We equip packing halls and want to add a free-standing pneumatic balancer arm with a vacuum gripper to our range. Packers now lift coated cartons and boards by hand and turn them over, which hurts backs and damages goods.

1. Volume is 60 a year. Made and bought parts together should cost no more than €15,000 a machine.
2. It carries 50 kg, held by an upright, airtight face of at least 540 by 200 mm. The load's centre lies up to 110 mm behind that face and 45 mm off the gripper's middle.
3. It handles loads with their middle 200 to 1,000 mm above the floor, and their gripped face 2.4 m from the machine's middle, all round it.
4. It lifts at about 0.3 m/s, and turns a load over by 180° about a level axis at 45°/s.
5. One person guides it. A full load needs no more than 50 N at the handle, up or down.
6. Parked, it holds against 100 N sideways or 300 N downward at the handle.
7. Workplaces have compressed air (7 bar, 600 l/min, G1/2) and no electricity.
8. Failing air must not drop a load. With 0.3 l/min of leakage, the grip still holds twice the load after 5 minutes. Release takes two hands and works only with the load set down. EN 13155 and EN 14238 apply.
9. It stands unbolted within 1.6 by 1.6 m, with 1.5 times the tipping moment in reserve.
10. The hall crane moves it: 1,000 kg, hook at 3.5 m. Nothing may stand higher than the hook.
11. Use is indoors, at 5 to 40 °C, in cardboard dust: 60 lifts an hour, two shifts.
12. Our works cuts, bends, machines, welds and paints metal. Local firms do casting, moulding, grinding and plating, and we buy from the usual pneumatics and bearing dealers.

# The design

**A load that hangs off to one side**

The gripper takes a load by its side, so the weight never hangs under the suspension. With the cups 0.70 m from the tool's upright axis and the load's centre 0.11 m further out, 50 kg gives 490 N × 0.81 m, about 400 N·m. On a rope balancer the load would swing down until it hung under the rope. I need a rigid arm.

A vertical slide could give the lift, but its rail would have to carry the whole overhung moment in cardboard dust. I choose a parallelogram of two 1,000 mm links, with pins 140 mm apart. It keeps the elbow bracket upright, and a 1,000 mm forearm hangs below it on an upright elbow. Everything beyond the link tips then loads the lift with the same 1 m lever, wherever the forearm points. One air pressure can balance the arm over its whole circle.

The forearm cranks down to a swivel, and a post carries the gripper below that. The links move from 27° below level to 35° above, which takes the gripper's axis from 114 to 1,137 mm above the floor.

**Balancing about 1.8 kN·m**

I estimate 108 kg beyond the tips and 35 kg of links. With the load, 9.81 × (158 × 1 m + 35 × 0.5 m) is 1.72 kN·m, and the cylinder's own weight brings it to about 1.8. A counterweight 0.6 m behind the links' pivots would weigh nearly 300 kg, take the machine past the crane's limit, and balance only one load.

An air cylinder above the links pulls on two lugs instead. Its rear pin stands 215 mm above the upper link's pivot. The lever stays within about 1% of 215 mm times the cosine of the arm angle, and the load's moment follows the same cosine. A 140 mm bore with a 36 mm rod gives 9,050 N at 6.3 bar, or 1,950 N·m. A 125 mm bore would give 1,520 N·m, too little. Laden balance needs about 5.9 bar and empty balance 4.3, so two regulators set these pressures and a selector valve picks one.

At 0.3 m/s the piston draws 64 mm/s × 144 cm² × 6.9 bar absolute, about 380 l/min of free air. The ejector adds 85.

**Column, base and pivots**

At full reach the arm and load put about 3.7 kN·m on the column. A 203 mm tube with a 6.35 mm wall sees 20 MPa, so stiffness decides: its top leans 1.6 mrad. A 168 mm tube of the same wall would lean 2.9 mrad, and every free joint above would run downhill that much harder.

The base is a 1,300 by 1,450 mm deck of 19 mm plate on ribs, 385 kg in all. About its nearer edge I count 425 kg·m holding it down against 252 tipping it, a factor of 1.7. Jack screws in the foot plate set the column plumb.

At full stretch the overhang beyond the tips, 1.86 kN·m, becomes 16 kN along the lower link at the top of the lift. Half of that, 44 mm from bearing to cheek, bends a 30 mm head pin with 134 MPa. The pins are 42CrMo4, and each of the links' four pivots has two sealed spherical roller bearings.

Slew and elbow each turn on two opposed taper rollers behind a lip seal. The slew spindle, C45, sees about 78 MPa at its 80 mm seat before the shoulder's notch effect. Each slew reverses that bending, so the root beside its flange has a 5 mm ground radius. The elbow's 60 mm spindle carries 1.6 kN·m with 75 MPa. Rubber buffers end the elbow's 270°.

**Parking without current**

Springs apply the brakes and air lifts them. To hold the price I use one caliper body on all three upright joints, with 2,700 N at slew and elbow and 900 N at the swivel. With a friction of 0.4 on two faces, the slew holds 2,160 N × 166 mm, or 360 N·m. A rod lock in the cylinder's nose holds the lift. Steel abutments take the calipers' drag, so the guide screws don't.

**Air to a tool that turns without end**

Hoses round the swivel would need a stop. Instead, five O-rings in an aluminium housing part four passages: supply, brake line, load signal and set-down signal. The main feed climbs inside the column and through the hollow slew spindle to a rotary elbow. Four tubes run in a conduit along the lower link, loop round the elbow and follow the forearm.

**Gripping and rolling**

Twenty-four 60 mm cups in three rows span about 524 by 194 mm, inside the smallest face with 3 mm to spare above and below. At −60 kPa each pulls 125 N. With an assumed friction of 0.5 they hold 1,500 N, three times the load. The stems are open, so an uncovered cup stops the load signal and nothing lifts.

A separate vacuum tank would crowd the tool, so I seal the square tool post and use its 2.9 l. With gripper and lines there are 4.4 l on the cups. A leak of 0.3 l/min costs 7 kPa a minute, so −75 kPa falls to about −41 in five minutes.

A load 45 mm off the axis needs 22 N·m of roll. An air motor with a self-locking worm gives 30 N·m at 8 rpm through a one-to-one toothed belt. Load and gripper bend the 40 mm roll journal with about 0.23 kN·m, or 37 MPa. A pin in a groove stops the roll at both level positions.

**Making sixty a year**

Castings would need patterns that 60 sets can't repay. The frame is laser-cut plate and sawn tube, welded, and pivot bores are finished after welding. Spindles, bosses and round flanges are turned, caliper bodies and the cup plate milled, and the control box, belt guard and fascia folded from 1.5 mm sheet. Cylinders, valves, bearings, motor and cups are bought.

**Putting it together**

The order is base, column, neck, disc and spindle, then the slew housing lowered on with its lower bearing, and the upper one after it. Head, links, elbow bracket and cylinder follow, then the cranked arm from below, swivel, tool, and last the control box with its valves already tested. Inner rings slide on their seats, so a housing comes off once its brake caliper, abutments and nut are removed. A bleed valve lets out the cylinder's trapped air before service.

**Check against the brief**

- Cost: not costed. Stock plate and tube, the shared caliper body and bought valves serve it.
- 50 kg at the stated offsets: met for roll torque (22 N·m, against 25 rated at the roll) and grip. The friction of real cartons is to be tested, and so is placing the cups by hand on the smallest face, with 3 mm to spare.
- Height: met, 114 to 1,137 mm. Reach to the cups: met, 2,700 mm at the top stop, where it is shortest. The slew has no stop.
- Speeds: air flow and motor rating allow both; to be tested.
- Hand force: to be tested. Geometry uses up to 18 N of the 50; seals and regulators add theirs.
- Parked: met. The slew gives way at 150 N at the handle, the elbow at 180, the swivel at 370. With 300 N downward the rod lock sees up to 9.9 of its 12 kN, at the top stop.
- Supply: met without electricity, and for lifting with the ejector running, about 470 of 600 l/min. Rolling at the same time is to be tested.
- Five minutes without air: met against slipping for a load in line with the gripper, 2.1 times; just missed, at slightly under twice, with its centre 45 mm aside. Missed against tilting for the deepest loads: with the centre 110 mm out, each cup of the top row needs 51 N of the 85 N it has left, a factor of 1.7. Twice the load holds up to about 90 mm. A leakier face holds for less. The reserve must grow from 4.4 to 7.9 l, by a longer tool post and a 2 l tank on it: five minutes then cost 19 kPa, and the 56 left give each cup 117 N, 2.3 times the 51. Release logic and both standards are to be tested and assessed.
- Footprint: met, 1,300 by 1,450 mm. Tipping: met for the arm with a full load, 1.7 on estimated masses; missed, at about 1.45, while someone also leans on the handle with 300 N at full reach. The deck must be 1,500 mm square: 425 × 750/650 is 490 kg·m against 293, a factor of 1.67.
- Mass: the specification carries a first estimate of 705 kg, and my sum by groups is nearer 805. Both meet 1,000 kg, even with some 80 kg more for the larger deck, the longer column and post, and the tank; to be weighed.
- Height limit: met, about 3,150 mm with the arm fully up.
- Dust, duty and temperature: the rolling bearings are sealed; life is to be tested, and the bought parts' temperature ranges are to be checked.

I accept one weak spot: porous board can't be lifted. Others must go. At the lower stop the handle's middle is only 440 mm up, and the forearm's underside is at 1.63 m, where it can strike a head. Column and tool post must each grow by 300 mm: that lifts the forearm to 1.93 m, lets the handle sit 150 mm higher, at 0.68 to 1.48 m for loads at 200 to 1,000 mm, and adds 1.5 l of the reserve and room for its tank. It also brings the arm's top to 3.45 m and the lifting eyes from 2.77 to 3.07 m; the 0.43 m left under the hook must take sling and lift, with the arm down, and that is to be tried. In shoes, a packer over 1.90 m still reaches the forearm, and shorter ones the knee that slopes down from it, so both must be padded underneath.

The control box, with its exhaust valve, sits about 2.5 m up and needs steps. The valve must move down the column, within reach from the floor, with the supply check valve ahead of it so that the vessels still vent; the box, 2.8 m up on the longer column, is then set from a railed platform.

Not yet in the model that follows, and all needed before release:

- grip after five minutes
- tipping with someone on the handle
- headroom and the handle's height
- shutting off the air from the floor

design.py (build123d, millimetres) builds the pieces and their assembly, and ends with product, the parts list, where each made piece names the folder of its shop programs. Its other words: bodies: what moves as one, the first standing still; joins: how the copies of a body hold; joints: a tree, each at 0 in the pose drawn; stops: copies that meet at the end of a range; loops: pins that close a linkage; couples: gears, screws, belts and cables; springs: their two ends; cables: drawn only; order: each copy with the way it comes from, and how far; show: about six seconds of the product at work; carries: the load of its use; yearly: how many are made in a year; spec: the ratings, loads, sizes and flows of such a product; drives: what moves each axis; tools: tool points with their payload. Part 1 of 5:

FILE: design.py
"""Column-mounted pneumatic balancer arm with a rolling vacuum gripper."""

import math
from collections import namedtuple

from build123d import *


# Stock
SHEET, STRAP_T, YOKE_T, LIGHT_T, PANEL_T, PLATE_T, MEDIUM_T, THICK_T, HEAVY_T = 1.52, 3.04, 4.76, 6.35, 7.94, 9.53, 12.7, 15.88, 19.05
TUBE, TUBE_R, LINK_WALL, ARM_WALL = 76.2, 7, 4.76, 3.175  # square tube of the links, and of cranked arm and tool post
EDGE = 0.8  # lead-in chamfer on turned ends and bores
PILOT_PLAY, CUT_PLAY = 0.06, 0.6  # a spigot in a bored hole and in a laser-cut one
G18, G14, G12 = 9.73, 13.16, 20.96  # ISO 228 pipe threads G1/8, G1/4, G1/2
PITCH = {4: 0.7, 5: 0.8, 6: 1, 8: 1.25, 10: 1.5, 12: 1.75, 16: 2, G18: 0.907, G14: 1.337, G12: 1.814}
CORE = {4: 3.3, 5: 4.2, 6: 5, 8: 6.8, 10: 8.5, 12: 10.2, 16: 14, G18: 8.8, G14: 11.8, G12: 19}
CLEAR = {4: 4.5, 5: 5.5, 6: 6.6, 8: 9, 10: 11, 12: 13.5, 16: 18}
WASHER_T, RIVET_HOLE, RIVET_HEAD_T = 1.6, 9, 1.5  # M6 washers, and M6 rivet nuts in the tubes' walls

LIFT, ELBOW = 24, 60  # links above level; forearm away from the line of the links
ELBOW_SWING, ROLL_TURN = 135, 180  # the elbow to each side; the gripper from level to level, upside down
PAYLOAD = 50  # with an airtight face that covers all the cups, its centre up to 110 in front of them and 45 off the roll axis

# Base
BASE_X, BASE_Y = 1300, 1450
RIB_W, RIB_H, INNER_RIB_Y = 44.45, 31.75, 90  # the frame under the deck
PAD, PAD_R, SOLE_T, PAD_SCREW_Y = 170, 5, 6, 55
RIB_Z = SOLE_T + HEAVY_T
DECK_Z = RIB_Z + RIB_H
DECK_TOP = DECK_Z + HEAVY_T

# Column
FOOT, FOOT_BOLT_OUT, FOOT_BOLT_ALONG, FOOT_BORE = 650, 260, 175, 184
FOOT_BOLTS = [(i * a, j * b) for a, b in ((FOOT_BOLT_OUT, FOOT_BOLT_ALONG), (FOOT_BOLT_ALONG, FOOT_BOLT_OUT)) for i in (-1, 1) for j in (-1, 1)]
JACK_N, JACK_L = 4, 25  # the column is set plumb on jack screws and shimmed before its bolts are tightened
COLUMN_D, COLUMN_WALL, COLUMN_L = 203.2, 6.35, 1723
INLET_DOWN, INLET_HOLE, INLET_BOSS_D, INLET_BOSS_L = 90, 25, 31.75, 10
GUSSET_L, GUSSET_H, GUSSET_TIP = 325, 280, 15
FLANGE_D, FLANGE_T, FLANGE_BORE, FLANGE_BOLT_R, FLANGE_BOLT_N, SPIGOT_L = 260.35, 25.4, 130, 115, 8, 4
NECK_D, NECK_L, NECK_BORE, NECK_FOOT, NECK_SEAT = 146.05, 137, 88.9, 105, 92
FOOT_TOP = DECK_TOP + THICK_T
COLUMN_TOP = FOOT_TOP + COLUMN_L + FLANGE_T
NECK_TOP = COLUMN_TOP + MEDIUM_T + NECK_L

# The three upright joints: opposed taper rollers behind a lip seal, set by a slotted nut. z = 0 is the housing's mouth
Taper = namedtuple("Taper", "bore od width cone cup corner roller rollers angle lean apex reach")
Hub = namedtuple("Hub", "bearing land seal_w span thread nut_d nut_h pitch d bore length")
SLEW = Hub(Taper(80, 140, 28.25, 26, 22, 2.5, 14.1, 21, 16, 14.2, -203, 224.3), 90, 12, 162, 80, 105, 17, 2, 203.2, 127, 204)  # ISO 355 30216
HINGE = Hub(Taper(60, 110, 23.75, 22, 19, 2, 11.8, 19, 14.9, 13.1, -170.2, 187.2), 70, 8, 140, 60, 80, 14, 2, 133.35, 98, 192)  # ISO 355 30212
SWIVEL = Hub(Taper(40, 68, 19, 19, 14.5, 1, 6.6, 22, 13.9, 12.4, -114.3, 126.2), 48, 8, 96, 35, 52, 9, 1.5, 152.4, 40.2, 110)  # ISO 355 32008
SEAL_GAP, THREAD_PAST, RUN_OUT, SEAT_PLAY, RING_GRIP = 2, 2, 3.15, 0.02, 0.03  # as in a wheel hub: inner rings slide on g6 seats, outer rings are pressed into N7 bores
SEAL_OVER = 0.3  # ISO 6194: the rubber coat of seals and caps is so much larger than their bore
WAIST, WAIST_RAMP = 0.3, 1  # the slew and elbow spindles are so much thinner between their seats
NIPPLE_AT, NIPPLE_Z, NIPPLE_THREAD = (150, 180), 75, 8  # grease nipples of slew and elbow

# Slew
SLEW_DISC_D, SLEW_STOP_R, SLEW_STOP_N = 360, 128, 12  # holes for sector stops; with none fitted the head turns all round
SLEW_FLANGE_T, SLEW_RISE, SLEW_SPIGOT_L, SLEW_BOLT_R, SLEW_BOLT_N = 14, 28, 16, 59, 8
SLEW_ROOT = 5  # ground radius between the spindle's flange and its seal land, which every slew bends both ways
SLEW_WAY, UNION_UP = 38.1, 23  # the feed hose rises through the spindle to a rotary elbow
HEAD_PILOT_D, COVER_D, COVER_EAR = 146, 152, 18  # the slew nut is set through the head's floor, under a cover
SLEW_BRAKE_AT = 100  # the caliper stands behind the neck

# Brake calipers, alike on all three discs, applied by springs and lifted by air: x = 0 on the disc's rim, z = 0 in its middle
DISC_T = 9.3  # plate, ground on both faces
JAW_IN, JAW_TIP, JAW_OUT, JAW_LUG, JAW_W, JAW_THROAT, JAW_GAP, JAW_BACK, JAW_LUG_Z = -44, -32, 15, 43, 66, 3, 10, 23, 2
LINING_D, LINING_T, LINING_X, LINING_SUNK, BRAKE_AIR = 26, 5, -14, 1, 1
BACK_AIR = JAW_GAP + LINING_SUNK - LINING_T - DISC_T / 2  # the caliper floats so far to close its back lining
GUIDE_D, GUIDE_SLOT, GUIDE_L, GUIDE_X, GUIDE_Y, FLOAT = 10, (10.2, 10.8, 4.8), 40, 32, 22, 3  # ISO 7379 shoulder screws, in slots along the rim so that they take no drag; the float allows for wear
SPRING_D, SPRING_WIRE, SPRING_COILS, SPRING_FREE, SPRING_L = 13, 1.2, 4.5, 24, 15  # two draw the back lining off the disc
BRACKET_Z = JAW_LUG_Z + GUIDE_L
JAW_TOP = BRACKET_Z - FLOAT
BRACKET_W, BRACKET_END, BRACKET_WINDOW = 110, 45, 69
ABUTMENT_OUT, ABUTMENT_X, ABUTMENT_THREAD, ABUTMENT_PLAY = 20, (-22, 10), 20, 0.1  # a block on each flank takes the drag; set with a feeler, screws tightened to 20 kN
ABUTMENT_Y = JAW_W / 2 + ABUTMENT_PLAY + HEAVY_T / 2
ABUTMENT_SCREWS = [(x, j * ABUTMENT_Y) for j in (-1, 1) for x in ABUTMENT_X]
RAM, RAM_HOLES, RAM_ROD, RAM_OUT, RAM_CAP, RAM_PORT = 65.5, 46.5, 16, 8, 16, 47  # ISO 21287 face of size 50; the port's distance from it
ARM_RAM_L, SWIVEL_RAM_L, ARM_CLAMP, SWIVEL_CLAMP, FRICTION = 90, 55, 2700, 900, 0.4  # lengths and newtons; slew, elbow and swivel hold 360, 220 and 70 N m
STUD_L, STUD_NECK = 13, 7.8
HOLDER_L = JAW_TOP - RAM_OUT - DISC_T / 2 - BRAKE_AIR - LINING_T
RAM_SCREWS = [(LINING_X + i * RAM_HOLES / 2, j * RAM_HOLES / 2) for i in (-1, 1) for j in (-1, 1)]
GUIDES = [(GUIDE_X, -GUIDE_Y), (GUIDE_X, GUIDE_Y)]
DISC_D, DISC_BORE, DISC_PILOT_L, DISC_BOLT_R, DISC_BOLT_N = 230, 74, 8, 50, 6

# Head
FLOOR_X, FLOOR_Y, FLOOR_BOLT_R, FLOOR_BOLT_AT = 250, 210, 86, (20, 44, 136, 160, 200, 224, 316, 340)
HEAD_GAP, CHEEK_W, CHEEK_H, CHEEK_X, BACK_H = 156, 230, 445, 10, 380
PIVOT_X, PIVOT_UP, PIN_SPACING, CYLINDER_UP = 40, 110, 140, 215
EYE_D, EYE_AT = 20, (60, 520)
WAY_D, WAY_X, FEED_UP = 44, -50, MEDIUM_T + UNION_UP  # ways for the tubes through cheek and back
RECEIVER_D, RECEIVER_L, RECEIVER_WALL, RECEIVER_KNUCKLE, RECEIVER_OFF, RECEIVER_FOOT = 150, 460, 3, 30, 16, (200, 30, 5)  # in the open, on the far cheek
FLOOR_Z = NECK_TOP + DISC_T + SLEW_RISE + SLEW.length
FLOOR_TOP = FLOOR_Z + HEAVY_T
PIN_HEIGHTS = (PIVOT_UP, PIVOT_UP + PIN_SPACING, PIVOT_UP + PIN_SPACING + CYLINDER_UP)

# Parallelogram
LINK_L, BOSS_D, BOSS_L, BOSS_BORE = 1000, 82.55, 108, 53.975
PIN_D, PIN_PLAY, PIN_HEAD_D, PIN_HEAD_T, PIN_CAP_T, PIN_SHORT = 30, 0.02, 44.45, 5, 8, 1.5
RACE_OD, RACE_W = 62, 25  # sealed spherical roller bearings BS2-2206
SPACER_D, SPACER_BORE, CENTRING_D, CENTRING_L = 38.1, 30.3, 53, 12  # a collar centres the inner spacer in its boss
FORK_BORE, FORK_PLAY, FORK_FLOAT = 38, 0.04, 0.5  # the outer spacers go in through the cheeks and stand proud of them, so a fork's width needn't be exact
LUG_X, LUG_UP, LUG_R, LUG_FOOT, LUG_LAP, LUG_HOLE_D, LUG_HOLE_AT = 790, 185, 32, 90, 62, 16, (-20, -68)
CLIP_BORE, CLIP_REACH, CLIP_T, CONDUIT_D, CONDUIT_REACH, LINK_CLIPS, LINK_TUBES_Y, VENT_D = 22, 21, 2, 28, 26, (330, 700), -23, 6
COPE_BACK = math.sqrt((BOSS_D / 2) ** 2 - (TUBE / 2 - LINK_WALL) ** 2)

# Lift cylinder, along z from its rear pin; its front part is a rod lock. At full stroke the level gripper just clears the floor
BARREL_BORE, BARREL_D, CAP_D, CAP_L, BARREL_FROM, BARREL_TO, GLAND_D, GLAND_L = 140, 148, 150, 50, 45, 533, 60, 5
ROD_D, SHUT, STROKE, PISTON_L, TANG_W, TANG_R, SLEEVE_D, SLEEVE_L = 36, 667, 220, 50, 50, 32, 35, 26
EYE_BALL, EYE_W, EYE_RING, EYE_HEAD, EYE_L, EYE_THREAD, EYE_NECK, EYE_AF, JAM_H = 50.8, 37, 25, 70, 110, 45, 40, 41, 15  # ISO 12240-4 K, M30 x 2
LOCK_FROM, LOCK_TO, LOCK_W, LOCK_LOW, LOCK_HIGH, PORT_FLAT, LOCK_SCREW_Y, BLEED_FROM = 330, 545, 60, 84, 142, 68, 20, 10

# Elbow bracket, from the lower pin
ELBOW_OUT, ELBOW_GAP, ELBOW_R, ELBOW_NOSE, ELBOW_NOSE_H, ELBOW_SLOPE = 146, 120, 45, 222, 27, (192, -10)
WINDOW = ((66, 36, 28), (128, 4, 16))
ELBOW_FLOOR_L, ELBOW_FLANGE_D, ELBOW_FLANGE_T, ELBOW_DROP, ELBOW_BOLT_R, ELBOW_BOLT_N, PILOT_D = 146, 127, 30, 43.5, 50, 6, 60
ELBOW_BRAKE_AT, END_CAP_T = -90, 10

# Elbow stop: a post behind the hub, with a buffer for each flank of the brake bracket
POST_W, POST_L, STOP_PLATE_W, STOP_PLATE_R, BUMPER_D, BUMPER_L, BUMPER_STUD, BUMPER_FORCE = 50.8, 114, 120, 46, 50, 60, 12, 5000
BUMPER_DOWN = ELBOW_FLANGE_T + DISC_T / 2 + BRACKET_Z + HEAVY_T / 2
STOP_LEVER = BRACKET_W / 2 + BUMPER_L + POST_W / 2
POST_R = STOP_LEVER / math.sin(math.radians(ELBOW_SWING))

# Cranked arm
ARM_DOWN, ARM_REACH, KNEE, DROP_L = 148, 1000, 265, 497
KNEE_L = KNEE * math.sqrt(2)
MITRE = 22.5
ARM_COPE_BACK = math.sqrt((HINGE.d / 2) ** 2 - (TUBE / 2 - ARM_WALL) ** 2)
ARM_CLIPS, DROP_CLIPS = (380, 600), (90, 240)  # on the far faces
JUNCTION_X, JUNCTION_L, JUNCTION_W, JUNCTION_H, JUNCTION_SCREW_X, HOOD_L = 225, 110, 60, 64, 35, 150

# Swivel: four air passages between five O-rings
SWIVEL_BOLT_R, SWIVEL_BOLT_N, RELIEF_D, RELIEF_L, NUT_ROOM = 60, 4, 61, 5.5, 61
WEEP_D, WEEP_AT, WEEP_IN = 4, 45, 3.2  # between the housing's screws, and so far from each bearing's shoulder
GROOVE_PITCH, RING_GROOVE_D, RING_GROOVE_W, RING_CORD, AIR_GROOVE_D, AIR_GROOVE_W = 10, 44.4, 3.15, 2.5, 46, 4
LEAD_D, LEAD_ANGLE = 38, 15  # the O-rings clear the thread, and ride up this lead on to the ground land
AIR_Z = [43 + GROOVE_PITCH * k for k in range(4)]  # supply, brake line, load signal, set-down signal
RING_Z = [AIR_Z[0] + GROOVE_PITCH * (k - 0.5) for k in range(len(AIR_Z) + 1)]
HOUSING_PORT_AT, COLLAR_PORT_AT, GALLERY_AT = (-123, -101, -57, -79), (255, 15, 105, 165), (270, 0, 90, 180)
GALLERY_R, GALLERY_D, GALLERY_PAST, CROSS_D, CROSS_MOUTH, PORT_WAY_D, PORT_DEEP = 10.5, 10.5, 3, 5, 6, 6, 9
PLUG_D, PLUG_PITCH, PLUG_L, PLUG_DEEP = 12, 1.5, 10, 14
COLLAR_D, COLLAR_TOP, COLLAR_PORT_Z, TOOL_BOLT_R, TOOL_BOLT_N, TOOL_BRAKE_AT = 133.35, -12.5, -30, 56, 4, -45
COLLAR_Z = -DISC_T / 2 - BRACKET_Z

# Tool: z = 0 under the swivel housing
ROLL_DOWN, SIDE_H = 674, 101.6
POST_TOP = COLLAR_Z - MEDIUM_T
TOOL_POST_L = ROLL_DOWN + TUBE / 2 + POST_TOP
POST_CAP_IN, POST_CAP_PLAY, POST_PORT_D, WELD_SOCKET_D, WELD_SOCKET_L = 22, 0.2, 10, 19, 12  # welded shut, the post is a vacuum reserve of 2.9 l
VACUUM_GAUGE_AT, GAUGE_PLATE_R = (24, 76, -235), 35  # beside the post, where the operator reads it through the handle
STRAP_DOWN, STRAP_H, STRAP_LEG, STRAP_AIR, STRAP_BOSS_D, STRAP_BOSS_L = 488, 45, 62, 6, 12, 10
STRAP_W = TUBE + 2 * (STRAP_BOSS_L + SHEET)
HANDLE_DOWN, CLAMP_H, CLAMP_W, CLAMP_SCREW = 344, 85, 116, (28, 46)
STEM_D, STEM_WALL, STEM_L = 31.75, 3.175, 61
LOOP_D, LOOP_WALL, LOOP_H, LOOP_W, LOOP_R, LOOP_OUT, LOOP_GAP = 22.225, 2.1, 290, 250, 45, 84, 1
YOKE_W, YOKE_D, YOKE_WINDOW, YOKE_WINDOW_Z = 70, 98, (40, 34), 39
BANK_L, BANK_W, BANK_H, BANK_SCREW, BUTTON_D, SHROUD_D, MUSHROOM_D = 200, 64, 54, (92, 24), 22, 28, 36
SWITCH_X, BUTTON_X, BUTTON_Y = 38, 72, 15  # the stop in the middle, brake and roll switches beside it, a grip and a release button at each end
FASCIA_L, FASCIA_W, FASCIA_D, SIGNAL_X, SIGNAL_HOLE = 226, 75, 54, 66, 28

# Roll unit: z along the gripper from the post, x up
HOUSING_FROM, HOUSING_W, HOUSING_SCREW, PLATE_SCREW = 282, 76, (30, 32), (40, 28)
HOUSING_TO = HOUSING_FROM + BOSS_L
JOURNAL_D, BALL_RACE_OD, BALL_RACE_W, BALL_RACE_CORNER, BALL_RACE_LAND, BALL_D = 40, 68, 15, 1, 49, 8  # ISO 15 6008 at the gripper's end, a BS2-2206 at the pulley's
JOURNAL_FROM, JOURNAL_ROOT, SHOULDER_D, SHOULDER_ROOT, ROLL_SPACER_NOSE, SHAFT_MOUTH = HOUSING_FROM + RACE_W + 12, 2, 48, 3, 3, (16, 88)  # the payload bends the journal with 37 MPa
BELT_CENTRES, PULLEY_TEETH, BELT_PITCH, BELT_W, BELT_T, PULLEY_W, PULLEY_RIM_D = 135, 36, 5, 25, 2.2, 31, 63  # 5MGT belt, 450 long
PULLEY_D = PULLEY_TEETH * BELT_PITCH / math.pi - 1.14
PULLEY_SPACER = 24
PULLEY_Z = HOUSING_FROM - PULLEY_SPACER - PULLEY_W
ROLL_NUT_D, ROLL_NUT_H, ROLL_PITCH, SHAFT_WAY, SHAFT_COLLAR, KEY_W, KEY_H, KEY_L, KEY_SUNK = 45, 11, 1.5, CORE[G14], 4, 8, 7, 22, 4  # DIN 6885 A
SHAFT_END = PULLEY_Z - ROLL_NUT_H - THREAD_PAST
MOTOR_PLATE_W, MOTOR_PLATE_TOP, MOTOR_PLATE_STEP, MOTOR_SCREW, MOTOR_SHAFT_D, BELT_ADJUST, SHAFT_HOLE = 150, 198, 56, 36, 22, 10, 46
GEARBOX_FROM, GEARBOX_TO, GEARBOX_W, GEARBOX_LOW, GEARBOX_HIGH, WORM_UP, AIR_MOTOR_D, AIR_MOTOR_L = 325, 455, 100, 55, 70, 30, 80, 95
GUARD_L, GUARD_W, GUARD_D, GUARD_X, GUARD_OFF, GUARD_HOLE, GUARD_POSTS = 242, 74, 52, 71, 60, 22, (70, 178)
GRIP_AT, GRIP_D, GRIP_L, GRIP_SHANK, GRIP_STUD = (152, 62), 24, 105, 50, 9
EJECTOR_L, EJECTOR_H, EJECTOR_T, EJECTOR_AT, EJECTOR_SCREWS = 150, 88, 44, (160, 32), [(-55, -28), (55, -28)]
INTERLOCK_L, INTERLOCK_H, INTERLOCK_T, INTERLOCK_AT, INTERLOCK_SCREWS = 90, 32, 24.5, (28, -12), [(-38, 0), (38, 0)]
GRIP_VALVE_L, GRIP_VALVE_H, GRIP_VALVE_T, GRIP_VALVE_UP, PILOT_BLOCK_H, WHISTLE_X, VACUUM_HOLE = 130, 66, 34.5, 7, 32, -12, 22  # on the far side plate, opposite ejector and interlock
DOWEL_D, DOWEL_L, DOWEL_SUNK, DOWEL_R, DOWEL_GRIP, TRACK_W, TRACK_DEEP = 10, 24, 14, 42, 0.02, 10.4, 7  # a pin in a groove of the flange ends the roll

# Gripper
ROLL_FLANGE_D, ROLL_FLANGE_T, GRIPPER_D, GRIPPER_WALL, GRIPPER_L = 120.65, 16, 88.9, 3.175, 220
CUP_PLATE_L, CUP_PLATE_H, CUP_PLATE_T, CHANNEL_W, CHANNEL_DEEP = 500, 164, 19.05, 16, 6
GASKET_T, GASKET_HOLE = 2.4, 13  # washers in its holes stop the squeeze at a third
CUP_D, CUP_SEAL_D, CUP_H, CUP_HEX, CUP_PITCH, CUP_COLUMNS = 60, 52, 18, 24, 66, 8  # pulled flat, a cup is 62 across
CUP_ROWS, CUP_END = (-CUP_PITCH, 0, CUP_PITCH), (CUP_COLUMNS - 1) / 2 * CUP_PITCH
CUPS = [(x, k * CUP_PITCH - CUP_END) for x in CUP_ROWS for k in range(CUP_COLUMNS)]
CUP_SCREWS = [(i * CUP_PITCH / 2, k * CUP_PITCH) for i in (-1, 1) for k in (-3, -1, 1, 3)]
ROLL_FLANGE_Z = HOUSING_TO + SHAFT_COLLAR
BACK_PLATE_Z = ROLL_FLANGE_Z + ROLL_FLANGE_T + GRIPPER_L
CUP_PLATE_Z = BACK_PLATE_Z + YOKE_T + WASHER_T

# Control box: x to the right, y up, z toward the door
BOX_W, BOX_H, BOX_D, DOOR_D, DOOR_AIR, BOX_X, BOX_UP, BOX_OFF = 265, 410, 118, 24, 1, 22, 206, 13
BOX_SCREWS = [(i * 85, j * 178) for i in (-1, 1) for j in (-1, 1)]
PANEL_W, PANEL_H = 224, 384
GAUGE_X, KNOB_X, DIAL_PITCH, LATCH_X = 5, -59, 108, 97
GAUGE_D, BEZEL_D, KNOB_D, LATCH_D, PANEL_PLAY = 50, 58, 30, 22, 0.5
HINGE_Y, HINGE_L, HINGE_LEAF, HINGE_T, HINGE_KNUCKLE, HINGE_SCREW, TAPPING_PILOT = 140, 50, 19, 1.5, 7, (16, 12), 2.7
KEEPER, KEEPER_Z, LATCH_PLAY = (16, 40), 110, 0.4
LINE_Y, LINE_Z, DRAIN_X, EAR_T = 40, 45, 5, 4.5
WAY_AT = (WAY_X - BOX_X, PIVOT_UP + PIN_SPACING / 2 - BOX_UP)
TANK_D, TANK_L, TANK_OFF, TANK_TOP, TANK_Z, TANK_CLAMP_Y = 88, 225, 9, 45, 62, (-35, -125)
GROMMET_HOLE, GROMMET_BORE, WAY_BORE = 30, 24, 36
BOTTLE_D, BOTTLE_L, BOTTLE_HEAD, BOTTLE_X, BOTTLE_Z = 54, 95, 40, -84, 86  # catches what the filter drains
GROMMETS = {"feed": (-108, -1, LINE_Z), "drain": (DRAIN_X, -1, LINE_Z), "brake": (50, -1, 80), "receiver": (85, -1, LINE_Z), "lift": (-103, 1, LINE_Z), "signals": (-103, 1, 88), "tank": (1, 105, TANK_Z)}  # +-1: that wall

# Valves on the mounting plate, set so that every tube has a bend to plug it in by
# Place, fixing ears, and push-in ports as (x, y, z, way, tube)
Valve = namedtuple("Valve", "at ears ports")
PX, NX, PY, NY, PZ, NZ = (1, 0, 0), (-1, 0, 0), (0, 1, 0), (0, -1, 0), (0, 0, 1), (0, 0, -1)
SOCKET_L = 12
PORT_Z = LINE_Z - SHEET - PANEL_T
FILTER = Valve((DRAIN_X, -32), [(-32, -18), (32, 18)], {"in": (-35, 10, PORT_Z, PY, 12), "out": (35, 0, PORT_Z + 10, PZ, 12), "drain": (0, -95, PORT_Z, NY, 6)})
DISTRIBUTOR = Valve((GROMMETS["receiver"][0], 0), [(-25, -45), (-25, 90)], {"in": (0, -92, 66, PZ, 12), "booster": (0, 115, 22, PY, 10), "tank": (18, GROMMETS["tank"][1], TANK_Z - SHEET - PANEL_T, PX, 10),
                                                      "arm": (-18, 50, 52, NX, 10), "laden": (0, -115, 55, NY, 6), "monitor": (0, -115, 15, NY, 6), "empty": (0, 115, 55, PY, 6), "gauge": (0, 35, 66, PZ, 4),
                                                      "receiver": (0, -115, PORT_Z, NY, 10)})
BOOSTER = Valve((-92, 132), [(-10, -32), (18, -32)], {"in": (26, 30, 22, PX, 10), "pilot": (26, 2, 15, PX, 6), "out": (-14, 38, PORT_Z, PY, 16)})
SELECTOR = Valve((10, 85), [(-28, -19), (28, -19)], {"out": (-30, 12, 15, PY, 6), "empty": (-26, 0, 30, PZ, 6), "laden": (-10, 0, 30, PZ, 6), "reference": (6, 0, 30, PZ, 6), "pilot": (26, 0, 30, PZ, 8)})
SET_DOWN = Valve((16, 140), [(-20, -19), (20, -19)], {"cylinder": (-18, 0, 30, PZ, 4), "reference": (0, 0, 30, PZ, 6), "out": (18, 0, 30, PZ, 8)})
MONITOR = Valve((-56, -116), [(-20, -32), (20, 32)], {"supply": (14, -24, 15, NY, 6), "brake": (-12, 14, 30, PZ, 8), "caliper": (14, -12, 30, PZ, 8), "lock": (-16, -12, 30, PZ, 6)})
VALVES = (FILTER, DISTRIBUTOR, BOOSTER, SELECTOR, SET_DOWN, MONITOR)
SHUT_OFF_PORTS = {"out": (0, 0, -44, NZ, 12)}
REGULATOR_PORTS = {"in": (-10, -24, -22, NY, 6), "out": (10, -24, -38, NY, 6), "gauge": (10, 24, -38, PY, 4)}
GAUGE_PORTS = {"in": (0, 6, -38, PY, 4)}
TANK_PORTS = {"in": (0, 0, 0, PZ, 10)}
RECEIVER_PORTS = {"in": (32, 0, -RECEIVER_L / 2, NZ, 10)}
BOTTLE_PORTS = {"in": (BOTTLE_D / 2, 0, 30, PX, 6)}
LOCK_PORTS = {"in": (118, 0, LOCK_FROM, NZ, 16), "pilot": (98, -8, LOCK_FROM, NZ, 6), "cylinder": (98, 8, LOCK_FROM, NZ, 4), "lock": (118, -LOCK_W / 2, BARREL_TO - CAP_L / 2, NY, 6)}
BARREL_PORTS = {"lock": (0, -CAP_D / 2, BARREL_TO - CAP_L / 2, NY, 6)}
BUNDLE = [(-4.1, -4.1, 10), (5, -3.4, 8), (4.8, 4.8, 8), (-3.4, 5, 8)]  # supply, brake line, load signal and set-down signal side by side, and their sizes
BUNDLE_BEND = 85
JUNCTION_PORTS = {**{f"{end} {k}": (way[0] * JUNCTION_L / 2, math.copysign(9, y), 22 + math.copysign(9, z), way, d) for end, way in (("up", NX), ("down", PX)) for k, (y, z, d) in enumerate(BUNDLE)},
                  "brake": (-JUNCTION_L / 2, -9, 49, NX, 8)}
BANK_PORTS = {"supply": (-BANK_L / 2, -9, 24, NX, 8), "brake": (-BANK_L / 2, 9, 24, NX, 8), "left": (-BANK_L / 2, -9, 41, NX, 8), "right": (-BANK_L / 2, 9, 41, NX, 8),
              "switch": (SIGNAL_X - 3.5, -6, 0, NZ, 4), "grip": (SIGNAL_X - 3.5, 6, 0, NZ, 4), "release": (SIGNAL_X + 7, 0, 0, NZ, 4)}
EJECTOR_PORTS = {"supply": (-44, EJECTOR_H / 2, 32, PY, 8), "vacuum": (20, EJECTOR_H / 2 + 12, 14, NZ, 12), "control": (-10, 30, 0, NZ, 4)}
GRIP_VALVE_PORTS = {"cups": (-10, -4, 8, NZ, 12), "reserve": (-38, 20, 8, NZ, 12), "grip": (-58, 64, 0, NZ, 4), "release": (-44, 54, 0, NZ, 4), "control": (35, 58, 0, NZ, 4),
                    "cups sense": (-38, 14, GRIP_VALVE_T, PZ, 4), "reserve sense": (-38, -14, GRIP_VALVE_T, PZ, 4)}
VACUUM_SWITCH_PORTS = {"in": (26, INTERLOCK_H / 2, 8, PY, 4), "load": (8, INTERLOCK_H / 2, 16, PY, 8), "gauge": (-20, INTERLOCK_H / 2, 16, PY, 4),
                       "cups sense": (22, 7, INTERLOCK_T, PZ, 4), "reserve sense": (22, -7, INTERLOCK_T, PZ, 4)}
GRIP_VALVE_AT = (EJECTOR_AT[0], EJECTOR_AT[1] + EJECTOR_SCREWS[0][1])
GRIP_VALVE_SCREWS = [(x, 0) for x, _ in EJECTOR_SCREWS]
INTERLOCK_PORTS = {name: (x, INTERLOCK_H / 2, 8, PY, 4) for name, x in (("out", -16), ("release", 24), ("set down", 36))}
MOTOR_PORTS = {name: (WORM_UP + 125, GEARBOX_W / 2 + 30, (GEARBOX_FROM + GEARBOX_TO) / 2 + k * 42, PX, 8) for name, k in (("left", 1), ("right", -1))}

CARTON, CARTON_AT, CARTON_WALL, CARTON_FLAP = (170, 540, 200), (-488, -375), 4, 110  # the sample load; an airtight coat on its board

UP, DOWN = (Align.CENTER, Align.CENTER, Align.MIN), (Align.CENTER, Align.CENTER, Align.MAX)
FLIP, SIDE, ALONG, BACKWARD = Rot(180, 0, 0), Rot(90, 0, 0), Rot(0, 90, 0), Rot(0, -90, 0)  # z turned to -z, -y, +x, -x
CUT = Mode.SUBTRACT


def circle(r, n, first=0):
    return [Rot(0, 0, first + 360 * k / n) * Pos(r, 0, 0) for k in range(n)]


def corners(x, y):
    return [(i * x, j * y) for i in (-1, 1) for j in (-1, 1)]


def facing(point, way):
    return Plane(point, z_dir=way).location


def tapped(places, d, depth, through=False):
    """Threads into the faces at these places, along -z; a blind one is drilled three pitches deeper."""
    with Locations(*places):
        Cylinder(d / 2, depth, align=DOWN, mode=CUT)
        if not through:
            Cylinder(CORE[d] / 2, depth + 3 * PITCH[d], align=DOWN, mode=CUT)


def drilled(places, d, depth):
    with Locations(*places):
        Cylinder(d / 2, depth, align=DOWN, mode=CUT)


def countersunk(places, d, depth):
    """Holes for ISO 10642 screws."""
    with Locations(*places):
        Cylinder(CLEAR[d] / 2, depth, align=DOWN, mode=CUT)
        Cone(d / 2, 1.12 * d, 0.62 * d, align=DOWN, mode=CUT)


def pin_bores(points, t):
    """Bores for the pivots through a cheek, with a lead-in on both faces."""
    with Locations(*on(t, points), *[p * FLIP for p in on(0, points)]):
        Cylinder(FORK_BORE / 2, t, align=DOWN, mode=CUT)
        Cone(FORK_BORE / 2, FORK_BORE / 2 + EDGE, EDGE, align=DOWN, mode=CUT)


def on(z, places):
    return [Pos(0, 0, z) * (p if isinstance(p, Location) else Pos(*p)) for p in places]


def stepped(start, outside, inside=0, edge=EDGE):
    """Half section of a turned piece from z = start: steps as (diameter, up to z), outer corners chamfered."""
    inside = inside if isinstance(inside, list) else [(inside, outside[-1][1])]
    walls = [[(d / 2, z) for (d, end), begin in zip(steps, [start] + [z for _, z in steps]) for z in (begin, end)] for steps in (outside, inside)]
    ring, points = [Vector(p) for p in walls[0] + walls[1][::-1]], []
    for a, b, c in zip(ring[-1:] + ring, ring, ring[1:] + ring[:1]):
        size = min(edge, (a - b).length / 3, (c - b).length / 3)
        sharp = b.X == 0 or not edge or (b - a).cross(c - b).Z < 0
        points += [b] if sharp else [b + (a - b).normalized() * size, b + (c - b).normalized() * size]
    with BuildSketch(Plane.XZ) as section:
        Polygon(*[(p.X, p.Y) for p in points], align=None)
    return section.sketch


def spun(*points):
    with BuildSketch(Plane.XZ) as section:
        Polygon(*points, align=None)
    return section.sketch


def tube_section(plane, wall):
    with BuildSketch(plane) as section:
        RectangleRounded(TUBE, TUBE, TUBE_R)
        RectangleRounded(TUBE - 2 * wall, TUBE - 2 * wall, TUBE_R - wall, mode=CUT)
    return section.sketch


def mitred(x, angle):
    """Saws off a tube along x: what lies past x goes if the angle is positive, what lies before it if negative; the top stays longer."""
    split(bisect_by=Plane((x, 0, 0), z_dir=(-math.copysign(math.cos(math.radians(angle)), angle), 0, abs(math.sin(math.radians(angle))))))


def tray(length, width, depth, t, sides=(0, 90, 180, 270)):
    """Sheet lying on z = 0 with flanges folded up toward these directions, bend radius t; outside sizes."""
    inset = {side: 2 * t if side in sides else 0 for side in (0, 90, 180, 270)}
    with BuildPart() as sheet:
        with Locations(((inset[180] - inset[0]) / 2, (inset[270] - inset[90]) / 2)):
            Box(length - inset[0] - inset[180], width - inset[90] - inset[270], t, align=UP)
        for side in sides:
            out, half = (length / 2, width / 2) if side % 180 == 0 else (width / 2, length / 2)
            left, right = inset[(side + 90) % 360], inset[(side - 90) % 360]
            turn = Rot(0, 0, side)
            with BuildSketch(Plane(turn * Pos(out - 2 * t, half - left, 2 * t) * SIDE)):
                Circle(2 * t)
                Circle(t, mode=CUT)
                Rectangle(2 * t, 2 * t, align=(Align.MIN, Align.MAX), mode=Mode.INTERSECT)
            extrude(amount=2 * half - left - right)
            with Locations(turn * Pos(out - t / 2, 0.3 * (right - left), 2 * t)):
                Box(t, 2 * half - 0.6 * (left + right), depth - 2 * t, align=UP)
    return sheet.part


def sockets(ports):
    """Push-in ports of a valve."""
    for x, y, z, way, d in ports.values():
        with Locations(facing(Vector(x, y, z) + Vector(way) * SOCKET_L, way)):
            Cylinder(d / 2 + 3, SOCKET_L + 1, align=DOWN)
            Cylinder(d / 2 + 0.1, SOCKET_L - 2, align=DOWN, mode=CUT)


def ears(points):
    with Locations(*points):
        Box(16, 16, EAR_T, align=UP)
        Cylinder(CLEAR[5] / 2, EAR_T, align=UP, mode=CUT)


def cone_seat(hub):
    return hub.seal_w + SEAL_GAP


def nut_seat(hub):
    return cone_seat(hub) + hub.span


def spindle_end(hub):
    return nut_seat(hub) + hub.nut_h + THREAD_PAST


def thread_neck(hub):
    return hub.thread - 1.6 * hub.pitch


def seat_d(hub):
    return hub.bearing.bore - SEAT_PLAY


def spindle_steps(hub):
    """Seal land, bearing seats, thread relief and thread."""
    return [(hub.land, cone_seat(hub)), (seat_d(hub), nut_seat(hub) - RUN_OUT), (thread_neck(hub), nut_seat(hub)), (hub.thread, spindle_end(hub))]


def root(shaft, d, z):
    return [e for e in shaft.edges().filter_by(GeomType.CIRCLE) if abs(e.arc_center.Z - z) + abs(2 * e.radius - d) < 0.01]


def shoulder_root(spindle, hub):
    """The edge where the bending is greatest; it takes the largest radius that the bearing clears."""
    return root(spindle, seat_d(hub), cone_seat(hub))


def nipple_seat(hub, angle):
    return Rot(0, 0, angle) * Pos(hub.d / 2, 0, NIPPLE_Z) * ALONG


def grease_way(place, hub):
    tapped([place], 6, NIPPLE_THREAD)
    drilled([place], CORE[6], (hub.d - hub.bore) / 2 + 1)


def cup_seats(hub):
    return cone_seat(hub) + hub.bearing.width, nut_seat(hub) - hub.bearing.width


def waist(hub):
    """A spindle's outline between its bearing seats, as (radius, z), from and into the air."""
    (near, far), r = cup_seats(hub), hub.bearing.bore / 2
    return [(r + WAIST / 2, near - WAIST_RAMP), (r - WAIST / 2, near + WAIST_RAMP), (r - WAIST / 2, far - WAIST_RAMP), (r + WAIST / 2, far + WAIST_RAMP)]


def housing_bores(hub, spigot=0):
    near, far = cup_seats(hub)
    return [(hub.bearing.od - RING_GRIP, near), (hub.bore, far), (hub.bearing.od - RING_GRIP, hub.length + spigot)]


def wall_place(x, y, z):
    """On the outside of a wall of the control box, z outward."""
    return facing((x * BOX_W / 2, y, z), (x, 0, 0)) if abs(x) == 1 else facing((x, y * BOX_H / 2, z), (0, y, 0))


def cylinder_line(angle):
    """From the cylinder's rear pin to its rod pin, with the links at this angle."""
    return Vector(LUG_X, 0, LUG_UP).rotate(Axis.Y, -angle) - Vector(0, 0, CYLINDER_UP)


def lift_at(length):
    """The links' angle above level, with the cylinder so long."""
    r = math.hypot(LUG_X, LUG_UP)
    return math.degrees(math.asin((r * r + CYLINDER_UP ** 2 - length ** 2) / (2 * r * CYLINDER_UP)) - math.atan2(LUG_UP, LUG_X))


# Base and column
JACKS = circle(FOOT_BOLT_OUT, JACK_N)


def make_deck():
    with BuildPart() as deck:
        with BuildSketch():
            RectangleRounded(BASE_X, BASE_Y, 3)
        extrude(amount=HEAVY_T)
        tapped(on(HEAVY_T, FOOT_BOLTS), 16, HEAVY_T, through=True)
    return deck.part


RIB_SCREWS = [(0, i * (BASE_Y - PAD) / 2 + j * PAD_SCREW_Y) for i, j in corners(1, 1)]


def make_side_rib():
    with BuildPart() as rib:
        Box(RIB_W, BASE_Y, RIB_H, align=UP)
        tapped(on(RIB_H, RIB_SCREWS), 10, RIB_H, through=True)
    return rib.part


def make_cross_rib():
    with BuildPart() as rib:
        Box(BASE_X - 2 * RIB_W, RIB_W, RIB_H, align=UP)
    return rib.part


PAD_SCREWS = [((PAD - RIB_W) / 2, j * PAD_SCREW_Y) for j in (-1, 1)]


def make_corner_pad():
    with BuildPart() as pad:
        with BuildSketch():
            RectangleRounded(PAD, PAD, PAD_R)
        extrude(amount=HEAVY_T)
        countersunk(on(HEAVY_T, PAD_SCREWS), 10, HEAVY_T)
    return pad.part


def make_sole():
    with BuildPart() as sole:
        with BuildSketch():
            RectangleRounded(PAD, PAD, PAD_R)
        extrude(amount=SOLE_T)
    return sole.part


def make_foot_plate():
    with BuildPart() as plate:
        with BuildSketch():
            RectangleRounded(FOOT, FOOT, 10)
            Circle(FOOT_BORE / 2, mode=CUT)
            with Locations(*FOOT_BOLTS):
                Circle(CLEAR[16] / 2, mode=CUT)
        extrude(amount=THICK_T)
        tapped(on(THICK_T, JACKS), 16, THICK_T, through=True)
    return plate.part


INLET_ON_TUBE = Pos(0, -COLUMN_D / 2, COLUMN_L - INLET_DOWN) * SIDE


def make_column_tube():
    with BuildPart() as tube:
        with BuildSketch():
            Circle(COLUMN_D / 2)
            Circle(COLUMN_D / 2 - COLUMN_WALL, mode=CUT)
        extrude(amount=COLUMN_L)
        drilled([INLET_ON_TUBE], INLET_HOLE, 2 * COLUMN_WALL)
    return tube.part


def make_inlet_boss():
    with BuildPart() as boss:
        revolve(stepped(-SPIGOT_L, [(INLET_HOLE - 0.2, 0), (INLET_BOSS_D, INLET_BOSS_L)], edge=0.5), Axis.Z)
        tapped([Pos(0, 0, INLET_BOSS_L)], G12, INLET_BOSS_L + SPIGOT_L, through=True)
    return boss.part


def make_gusset():
    with BuildPart() as gusset:
        with BuildSketch():
            Polygon((GUSSET_TIP, 0), (GUSSET_L, 0), (GUSSET_L, GUSSET_TIP), (GUSSET_TIP, GUSSET_H), (0, GUSSET_H), (0, GUSSET_TIP), align=None)
        extrude(amount=PLATE_T)
    return gusset.part


FLANGE_BOLTS = circle(FLANGE_BOLT_R, FLANGE_BOLT_N, 180 / FLANGE_BOLT_N)
SLEW_BOLTS = circle(SLEW_BOLT_R, SLEW_BOLT_N)
FLOOR_BOLTS = [Rot(0, 0, a) * Pos(FLOOR_BOLT_R, 0, 0) for a in FLOOR_BOLT_AT]


def make_column_flange():
    with BuildPart() as flange:
        revolve(stepped(-SPIGOT_L, [(COLUMN_D - 2 * COLUMN_WALL - 1, 0), (FLANGE_D, FLANGE_T)], FLANGE_BORE), Axis.Z)
        tapped(on(FLANGE_T, FLANGE_BOLTS), 12, FLANGE_T, through=True)
    return flange.part


# Slew
def make_neck_flange():
    with BuildPart() as flange:
        revolve(stepped(-SPIGOT_L, [(FLANGE_BORE - PILOT_PLAY, 0), (FLANGE_D, MEDIUM_T)], NECK_FOOT), Axis.Z)
        drilled(on(MEDIUM_T, FLANGE_BOLTS), CLEAR[12], MEDIUM_T)
    return flange.part


def make_neck():
    with BuildPart() as neck:
        revolve(stepped(-SPIGOT_L, [(NECK_FOOT - 0.2, 0), (NECK_D, NECK_L)], [(NECK_BORE, NECK_L - 10), (NECK_SEAT, NECK_L)]), Axis.Z)
        tapped(on(NECK_L, SLEW_BOLTS), 10, 20)
    return neck.part


def make_slew_disc():
    with BuildPart() as disc:
        with BuildSketch():
            Circle(SLEW_DISC_D / 2)
            Circle((NECK_SEAT + CUT_PLAY) / 2, mode=CUT)
            with Locations(*SLEW_BOLTS):
                Circle(CLEAR[10] / 2, mode=CUT)
            with PolarLocations(SLEW_STOP_R, SLEW_STOP_N):
                Circle(CLEAR[12] / 2, mode=CUT)
        extrude(amount=DISC_T)
    return disc.part


def make_slew_spindle():
    flange_top = SLEW_FLANGE_T - SLEW_RISE
    steps = [(NECK_SEAT - PILOT_PLAY, -SLEW_RISE), (NECK_D, flange_top), *spindle_steps(SLEW)]
    with BuildPart() as spindle:
        revolve(stepped(-SLEW_RISE - SLEW_SPIGOT_L, steps, SLEW_WAY), Axis.Z)
        fillet(shoulder_root(spindle, SLEW), SLEW.bearing.corner)
        fillet(root(spindle, SLEW.land, flange_top), SLEW_ROOT)
        revolve(spun(*waist(SLEW)), Axis.Z, mode=CUT)
        drilled(on(flange_top, SLEW_BOLTS), CLEAR[10], SLEW_FLANGE_T)
    return spindle.part


SLEW_NIPPLE, ELBOW_NIPPLE = nipple_seat(SLEW, NIPPLE_AT[0]), nipple_seat(HINGE, NIPPLE_AT[1])


def make_slew_housing():
    with BuildPart() as housing:
        revolve(stepped(0, [(SLEW.d, SLEW.length), (HEAD_PILOT_D, SLEW.length + SPIGOT_L)], housing_bores(SLEW, SPIGOT_L)), Axis.Z)
        tapped(on(SLEW.length, FLOOR_BOLTS), 12, 24)
        grease_way(SLEW_NIPPLE, SLEW)
    return housing.part


COVER_SCREWS = circle(FLOOR_BOLT_R, 2)


def make_slew_cover():
    """Closes the bearings' room, and carries the rotary elbow."""
    with BuildPart() as cover:
        with BuildSketch():
            Circle(COVER_D / 2)
            SlotCenterToCenter(2 * FLOOR_BOLT_R, COVER_EAR)
        extrude(amount=MEDIUM_T)
        drilled(on(MEDIUM_T, COVER_SCREWS), CLEAR[6], MEDIUM_T)
        tapped([Pos(0, 0, MEDIUM_T)], G12, MEDIUM_T, through=True)
    return cover.part


# Brakes
def make_caliper_body():
    with BuildPart() as body:
        with BuildSketch(Plane.XZ):
            Polygon((JAW_TIP, -JAW_BACK), (JAW_OUT, -JAW_BACK), (JAW_OUT, JAW_LUG_Z), (JAW_LUG, JAW_LUG_Z), (JAW_LUG, JAW_TOP), (JAW_IN, JAW_TOP),
                    (JAW_IN, JAW_GAP), (JAW_THROAT, JAW_GAP), (JAW_THROAT, -JAW_GAP), (JAW_TIP, -JAW_GAP), align=None)
        extrude(amount=JAW_W / 2, both=True)
        drilled(on(JAW_TOP, [(LINING_X, 0)]), LINING_D + 0.2, JAW_TOP + JAW_GAP + LINING_SUNK)
        with BuildSketch(Plane.XY.offset(JAW_LUG_Z)):
            with Locations(*GUIDES):
                RectangleRounded(*GUIDE_SLOT)
        extrude(amount=GUIDE_L, mode=CUT)
        drilled(on(JAW_TOP, GUIDES), SPRING_D + 1, SPRING_L - FLOAT)
        tapped(on(JAW_TOP, RAM_SCREWS), 6, 13)
    return body.part


ABUTMENT_SEATS = [facing((x, BRACKET_Z, HEAVY_T / 2), PY) for x in ABUTMENT_X]


def make_caliper_abutment():
    """Straddles the disc beside the caliper, and bears on both its jaws; y is the caliper's z."""
    with BuildPart() as block:
        with BuildSketch():
            with Locations((JAW_TIP, -JAW_BACK)):
                Rectangle(ABUTMENT_OUT - JAW_TIP, BRACKET_Z + JAW_BACK, align=(Align.MIN, Align.MIN))
            with Locations((JAW_THROAT, 0)):
                RectangleRounded(JAW_W, 2 * JAW_GAP, 4, align=(Align.MAX, Align.CENTER), mode=CUT)
        extrude(amount=HEAVY_T)
        tapped(ABUTMENT_SEATS, 8, ABUTMENT_THREAD)
    return block.part


def make_caliper_spring():
    with BuildPart() as spring:
        revolve(stepped(0, [(SPRING_D, SPRING_L)], SPRING_D - 2 * SPRING_WIRE, edge=0), Axis.Z)
    return spring.part


def make_pad_holder():
    with BuildPart() as holder:
        revolve(stepped(0, [(LINING_D, HOLDER_L), (STUD_NECK, HOLDER_L + RUN_OUT), (10, HOLDER_L + STUD_L)], edge=0.6), Axis.Z)
    return holder.part


def make_lining():
    with BuildPart() as lining:
        Cylinder(LINING_D / 2, LINING_T, align=UP)
    return lining.part


def make_bracket(disc_d, hub_d):
    """The plate that carries a caliper, coped to its hub; a fork, where the cylinder comes close to the hub."""
    forked = (disc_d - hub_d - BRACKET_WINDOW) / 2 + LINING_X < MEDIUM_T
    with BuildPart() as bracket:
        with BuildSketch() as outline:
            with Locations((BRACKET_END, 0)):
                Rectangle(BRACKET_END + disc_d / 2, BRACKET_W, align=(Align.MAX, Align.CENTER))
            fillet(outline.vertices().group_by(Axis.X)[-1], 8)
            with Locations((-disc_d / 2, 0)):
                Circle(hub_d / 2, mode=CUT)
            with Locations((LINING_X + BRACKET_WINDOW / 2, 0)):
                RectangleRounded(disc_d / 2 if forked else BRACKET_WINDOW, BRACKET_WINDOW, 5, align=(Align.MAX, Align.CENTER), mode=CUT)
        extrude(amount=HEAVY_T)
        tapped(on(HEAVY_T, GUIDES), 8, HEAVY_T, through=True)
        drilled(on(HEAVY_T, ABUTMENT_SCREWS), CLEAR[8], HEAVY_T)
    return bracket.part


def make_slew_brake_bracket():
    return make_bracket(SLEW_DISC_D, SLEW.d)


def make_elbow_brake_bracket():
    return make_bracket(DISC_D, HINGE.d)


DISC_BOLTS = circle(DISC_BOLT_R, DISC_BOLT_N, 180 / DISC_BOLT_N)


def make_joint_disc():
    with BuildPart() as disc:
        with BuildSketch():
            Circle(DISC_D / 2)
            Circle(DISC_BORE / 2, mode=CUT)
        extrude(amount=DISC_T)
        countersunk(on(DISC_T, DISC_BOLTS), 8, DISC_T)
    return disc.part


BUMPER_SEATS = [facing(Vector(side) * POST_W / 2 - Vector(0, 0, BUMPER_DOWN), side) for side in (NX, NY)]


def make_stop_post():
    """Hangs from z = 0."""
    with BuildPart() as post:
        Box(POST_W, POST_W, POST_L, align=DOWN)
        tapped(BUMPER_SEATS, 10, BUMPER_STUD + 2.5)
    return post.part


def make_stop_plate():
    """Stands out from the far cheek and carries the post; origin on the elbow's axis."""
    head, (left, right) = (0, POST_R, STOP_PLATE_R), [(k * STOP_PLATE_W / 2, ELBOW_GAP / 2 + MEDIUM_T) for k in (-1, 1)]
    with BuildPart() as plate:
        with BuildSketch():
            Polygon(left, right, tangent(head, right, 1), tangent(head, left, -1), align=None)
            with Locations(head[:2]):
                Circle(STOP_PLATE_R)
        extrude(amount=HEAVY_T)
    return plate.part


# Head
def make_head_floor():
    with BuildPart() as floor:
        with BuildSketch():
            RectangleRounded(FLOOR_X, FLOOR_Y, 10)
            Circle((HEAD_PILOT_D + CUT_PLAY) / 2, mode=CUT)
        extrude(amount=HEAVY_T)
        drilled(on(HEAVY_T, FLOOR_BOLTS), CLEAR[12], HEAVY_T)
        tapped(on(HEAVY_T, COVER_SCREWS), 6, HEAVY_T, through=True)
    return floor.part


HEAD_BORES, ELBOW_BORES, LUG_BORES = [(PIVOT_X, z) for z in PIN_HEIGHTS], [(0, 0), (0, PIN_SPACING)], [(0, 0)]
CHEEK_SCREWS = [(BOX_X + x, BOX_UP + y) for x, y in BOX_SCREWS]


def make_head_cheek():
    with BuildPart() as cheek:
        with BuildSketch():
            with Locations((CHEEK_X, CHEEK_H)):
                Rectangle(CHEEK_W, CHEEK_H, align=(Align.CENTER, Align.MAX))
                Circle(CHEEK_W / 2)
            with Locations(EYE_AT):  # lifting eye
                Circle(EYE_D / 2, mode=CUT)
            with Locations((WAY_X, PIVOT_UP + PIN_SPACING / 2)):
                Circle(WAY_D / 2, mode=CUT)
        extrude(amount=THICK_T)
        pin_bores(HEAD_BORES, THICK_T)
        tapped(on(THICK_T, CHEEK_SCREWS), 8, THICK_T, through=True)
    return cheek.part


def make_head_back():
    with BuildPart() as back:
        with BuildSketch():
            Rectangle(BACK_H, HEAD_GAP + THICK_T, align=(Align.MIN, Align.CENTER))
            with Locations((FEED_UP, 0)):
                Circle(GROMMET_HOLE / 2, mode=CUT)
        extrude(amount=PLATE_T)
    return back.part

# Pivots
def make_pin(grip):
    with BuildPart() as pin:
        revolve(stepped(-PIN_HEAD_T, [(PIN_HEAD_D, 0), (PIN_D - PIN_PLAY, grip - PIN_SHORT)]), Axis.Z)
        tapped([Pos(0, 0, grip - PIN_SHORT)], 10, 20)
    return pin.part


HEAD_WIDE, ELBOW_WIDE, LUG_WIDE = HEAD_GAP + 2 * THICK_T, ELBOW_GAP + 2 * MEDIUM_T, TUBE + 2 * PLATE_T
HEAD_GRIP, ELBOW_GRIP, LUG_GRIP = (wide + 2 * FORK_FLOAT for wide in (HEAD_WIDE, ELBOW_WIDE, LUG_WIDE))
HEAD_SPACER, THIN_SPACER, CYLINDER_SPACER, ROD_SPACER = (HEAD_GRIP - BOSS_L) / 2, (ELBOW_GRIP - BOSS_L) / 2, HEAD_GRIP / 2 - SLEEVE_L, (LUG_GRIP - EYE_W) / 2


def make_head_pin():
    return make_pin(HEAD_GRIP)


def make_elbow_pin():
    return make_pin(ELBOW_GRIP)


def make_rod_pin():
    return make_pin(LUG_GRIP)


def make_pin_cap():
    with BuildPart() as cap:
        revolve(stepped(0, [(PIN_HEAD_D, PIN_CAP_T)]), Axis.Z)
        countersunk([Pos(0, 0, PIN_CAP_T)], 10, PIN_CAP_T)
    return cap.part


def make_spacer(length):
    with BuildPart() as spacer:
        revolve(stepped(0, [(FORK_BORE - FORK_PLAY, length)], PIN_D + FORK_PLAY - PIN_PLAY, edge=0.6), Axis.Z)
    return spacer.part


def make_inner_spacer():
    length = BOSS_L - 2 * RACE_W
    with BuildPart() as spacer:
        revolve(stepped(0, [(SPACER_D, (length - CENTRING_L) / 2), (CENTRING_D, (length + CENTRING_L) / 2), (SPACER_D, length)], SPACER_BORE), Axis.Z)
    return spacer.part


def make_pulley_spacer():
    with BuildPart() as spacer:
        revolve(stepped(0, [(SPACER_D, PULLEY_SPACER)], SPACER_BORE, edge=0.5), Axis.Z)
    return spacer.part


def make_head_spacer():
    return make_spacer(HEAD_SPACER)


def make_thin_spacer():
    return make_spacer(THIN_SPACER)


def make_cylinder_spacer():
    return make_spacer(CYLINDER_SPACER)


def make_rod_spacer():
    return make_spacer(ROD_SPACER)


# Links
RACE_SEAT = RACE_OD - RING_GRIP


def make_link_boss():
    with BuildPart() as boss:
        revolve(stepped(0, [(BOSS_D, BOSS_L)], [(RACE_SEAT, RACE_W), (BOSS_BORE, BOSS_L - RACE_W), (RACE_SEAT, BOSS_L)]), Axis.Z)
    return boss.part


def make_link_tube():
    with BuildPart() as tube:
        extrude(tube_section(Plane.YZ.offset(COPE_BACK), LINK_WALL), LINK_L - 2 * COPE_BACK)
        with Locations(SIDE, Pos(LINK_L, 0, 0) * SIDE):
            Cylinder(BOSS_D / 2, TUBE, mode=CUT)
    return tube.part


LINK_VENT = Pos(LINK_L / 2, 0, -TUBE / 2) * FLIP  # vents the weldment


def make_upper_link():
    with BuildPart() as link:
        add(make_link_tube())
        drilled([LINK_VENT], VENT_D, LINK_WALL)
    return link.part


LINK_NUTS = on(TUBE / 2, [(x, LINK_TUBES_Y + CONDUIT_REACH) for x in LINK_CLIPS])


def make_lower_link():
    with BuildPart() as link:
        add(make_link_tube())
        drilled(LINK_NUTS, RIVET_HOLE, LINK_WALL)
    return link.part


def make_rod_lug():
    """Laps the side of the upper link; origin on the rod pin."""
    heel, toe = (-LUG_FOOT, TUBE / 2 - LUG_UP), (0, TUBE / 2 - LUG_UP)
    with BuildPart() as lug:
        with BuildSketch():
            Circle(LUG_R)
            Polygon(heel, toe, tangent((0, 0, LUG_R), toe, 1), tangent((0, 0, LUG_R), heel, -1), align=None)
            with Locations(toe):
                Rectangle(LUG_FOOT, LUG_LAP, align=(Align.MAX, Align.MAX))
            with Locations(LUG_HOLE_AT):
                Circle(LUG_HOLE_D / 2, mode=CUT)
        extrude(amount=PLATE_T)
        pin_bores(LUG_BORES, PLATE_T)
    return lug.part


def tangent(round_end, point, way):
    x, y, r = round_end
    angle = math.atan2(point[1] - y, point[0] - x) + way * math.acos(r / math.dist((x, y), point))
    return x + r * math.cos(angle), y + r * math.sin(angle)


# Elbow
def make_elbow_cheek():
    top, (wide, narrow) = (0, PIN_SPACING, ELBOW_R), WINDOW
    span = math.dist(wide[:2], narrow[:2])
    aim, spread = math.atan2(narrow[1] - wide[1], narrow[0] - wide[0]), math.acos((wide[2] - narrow[2]) / span)
    with BuildPart() as cheek:
        with BuildSketch():
            Polygon((0, -ELBOW_R), (ELBOW_NOSE, -ELBOW_R), (ELBOW_NOSE, ELBOW_NOSE_H - ELBOW_R), ELBOW_SLOPE, tangent(top, ELBOW_SLOPE, 1), (-ELBOW_R, PIN_SPACING), (-ELBOW_R, 0), align=None)
            with Locations(*ELBOW_BORES):
                Circle(ELBOW_R)
            for x, y, r in WINDOW:
                with Locations((x, y)):
                    Circle(r, mode=CUT)
            Polygon(*[(x + r * math.cos(aim + k * spread), y + r * math.sin(aim + k * spread)) for (x, y, r), k in ((wide, -1), (narrow, -1), (narrow, 1), (wide, 1))], align=None, mode=CUT)
        extrude(amount=MEDIUM_T)
        pin_bores(ELBOW_BORES, MEDIUM_T)
    return cheek.part
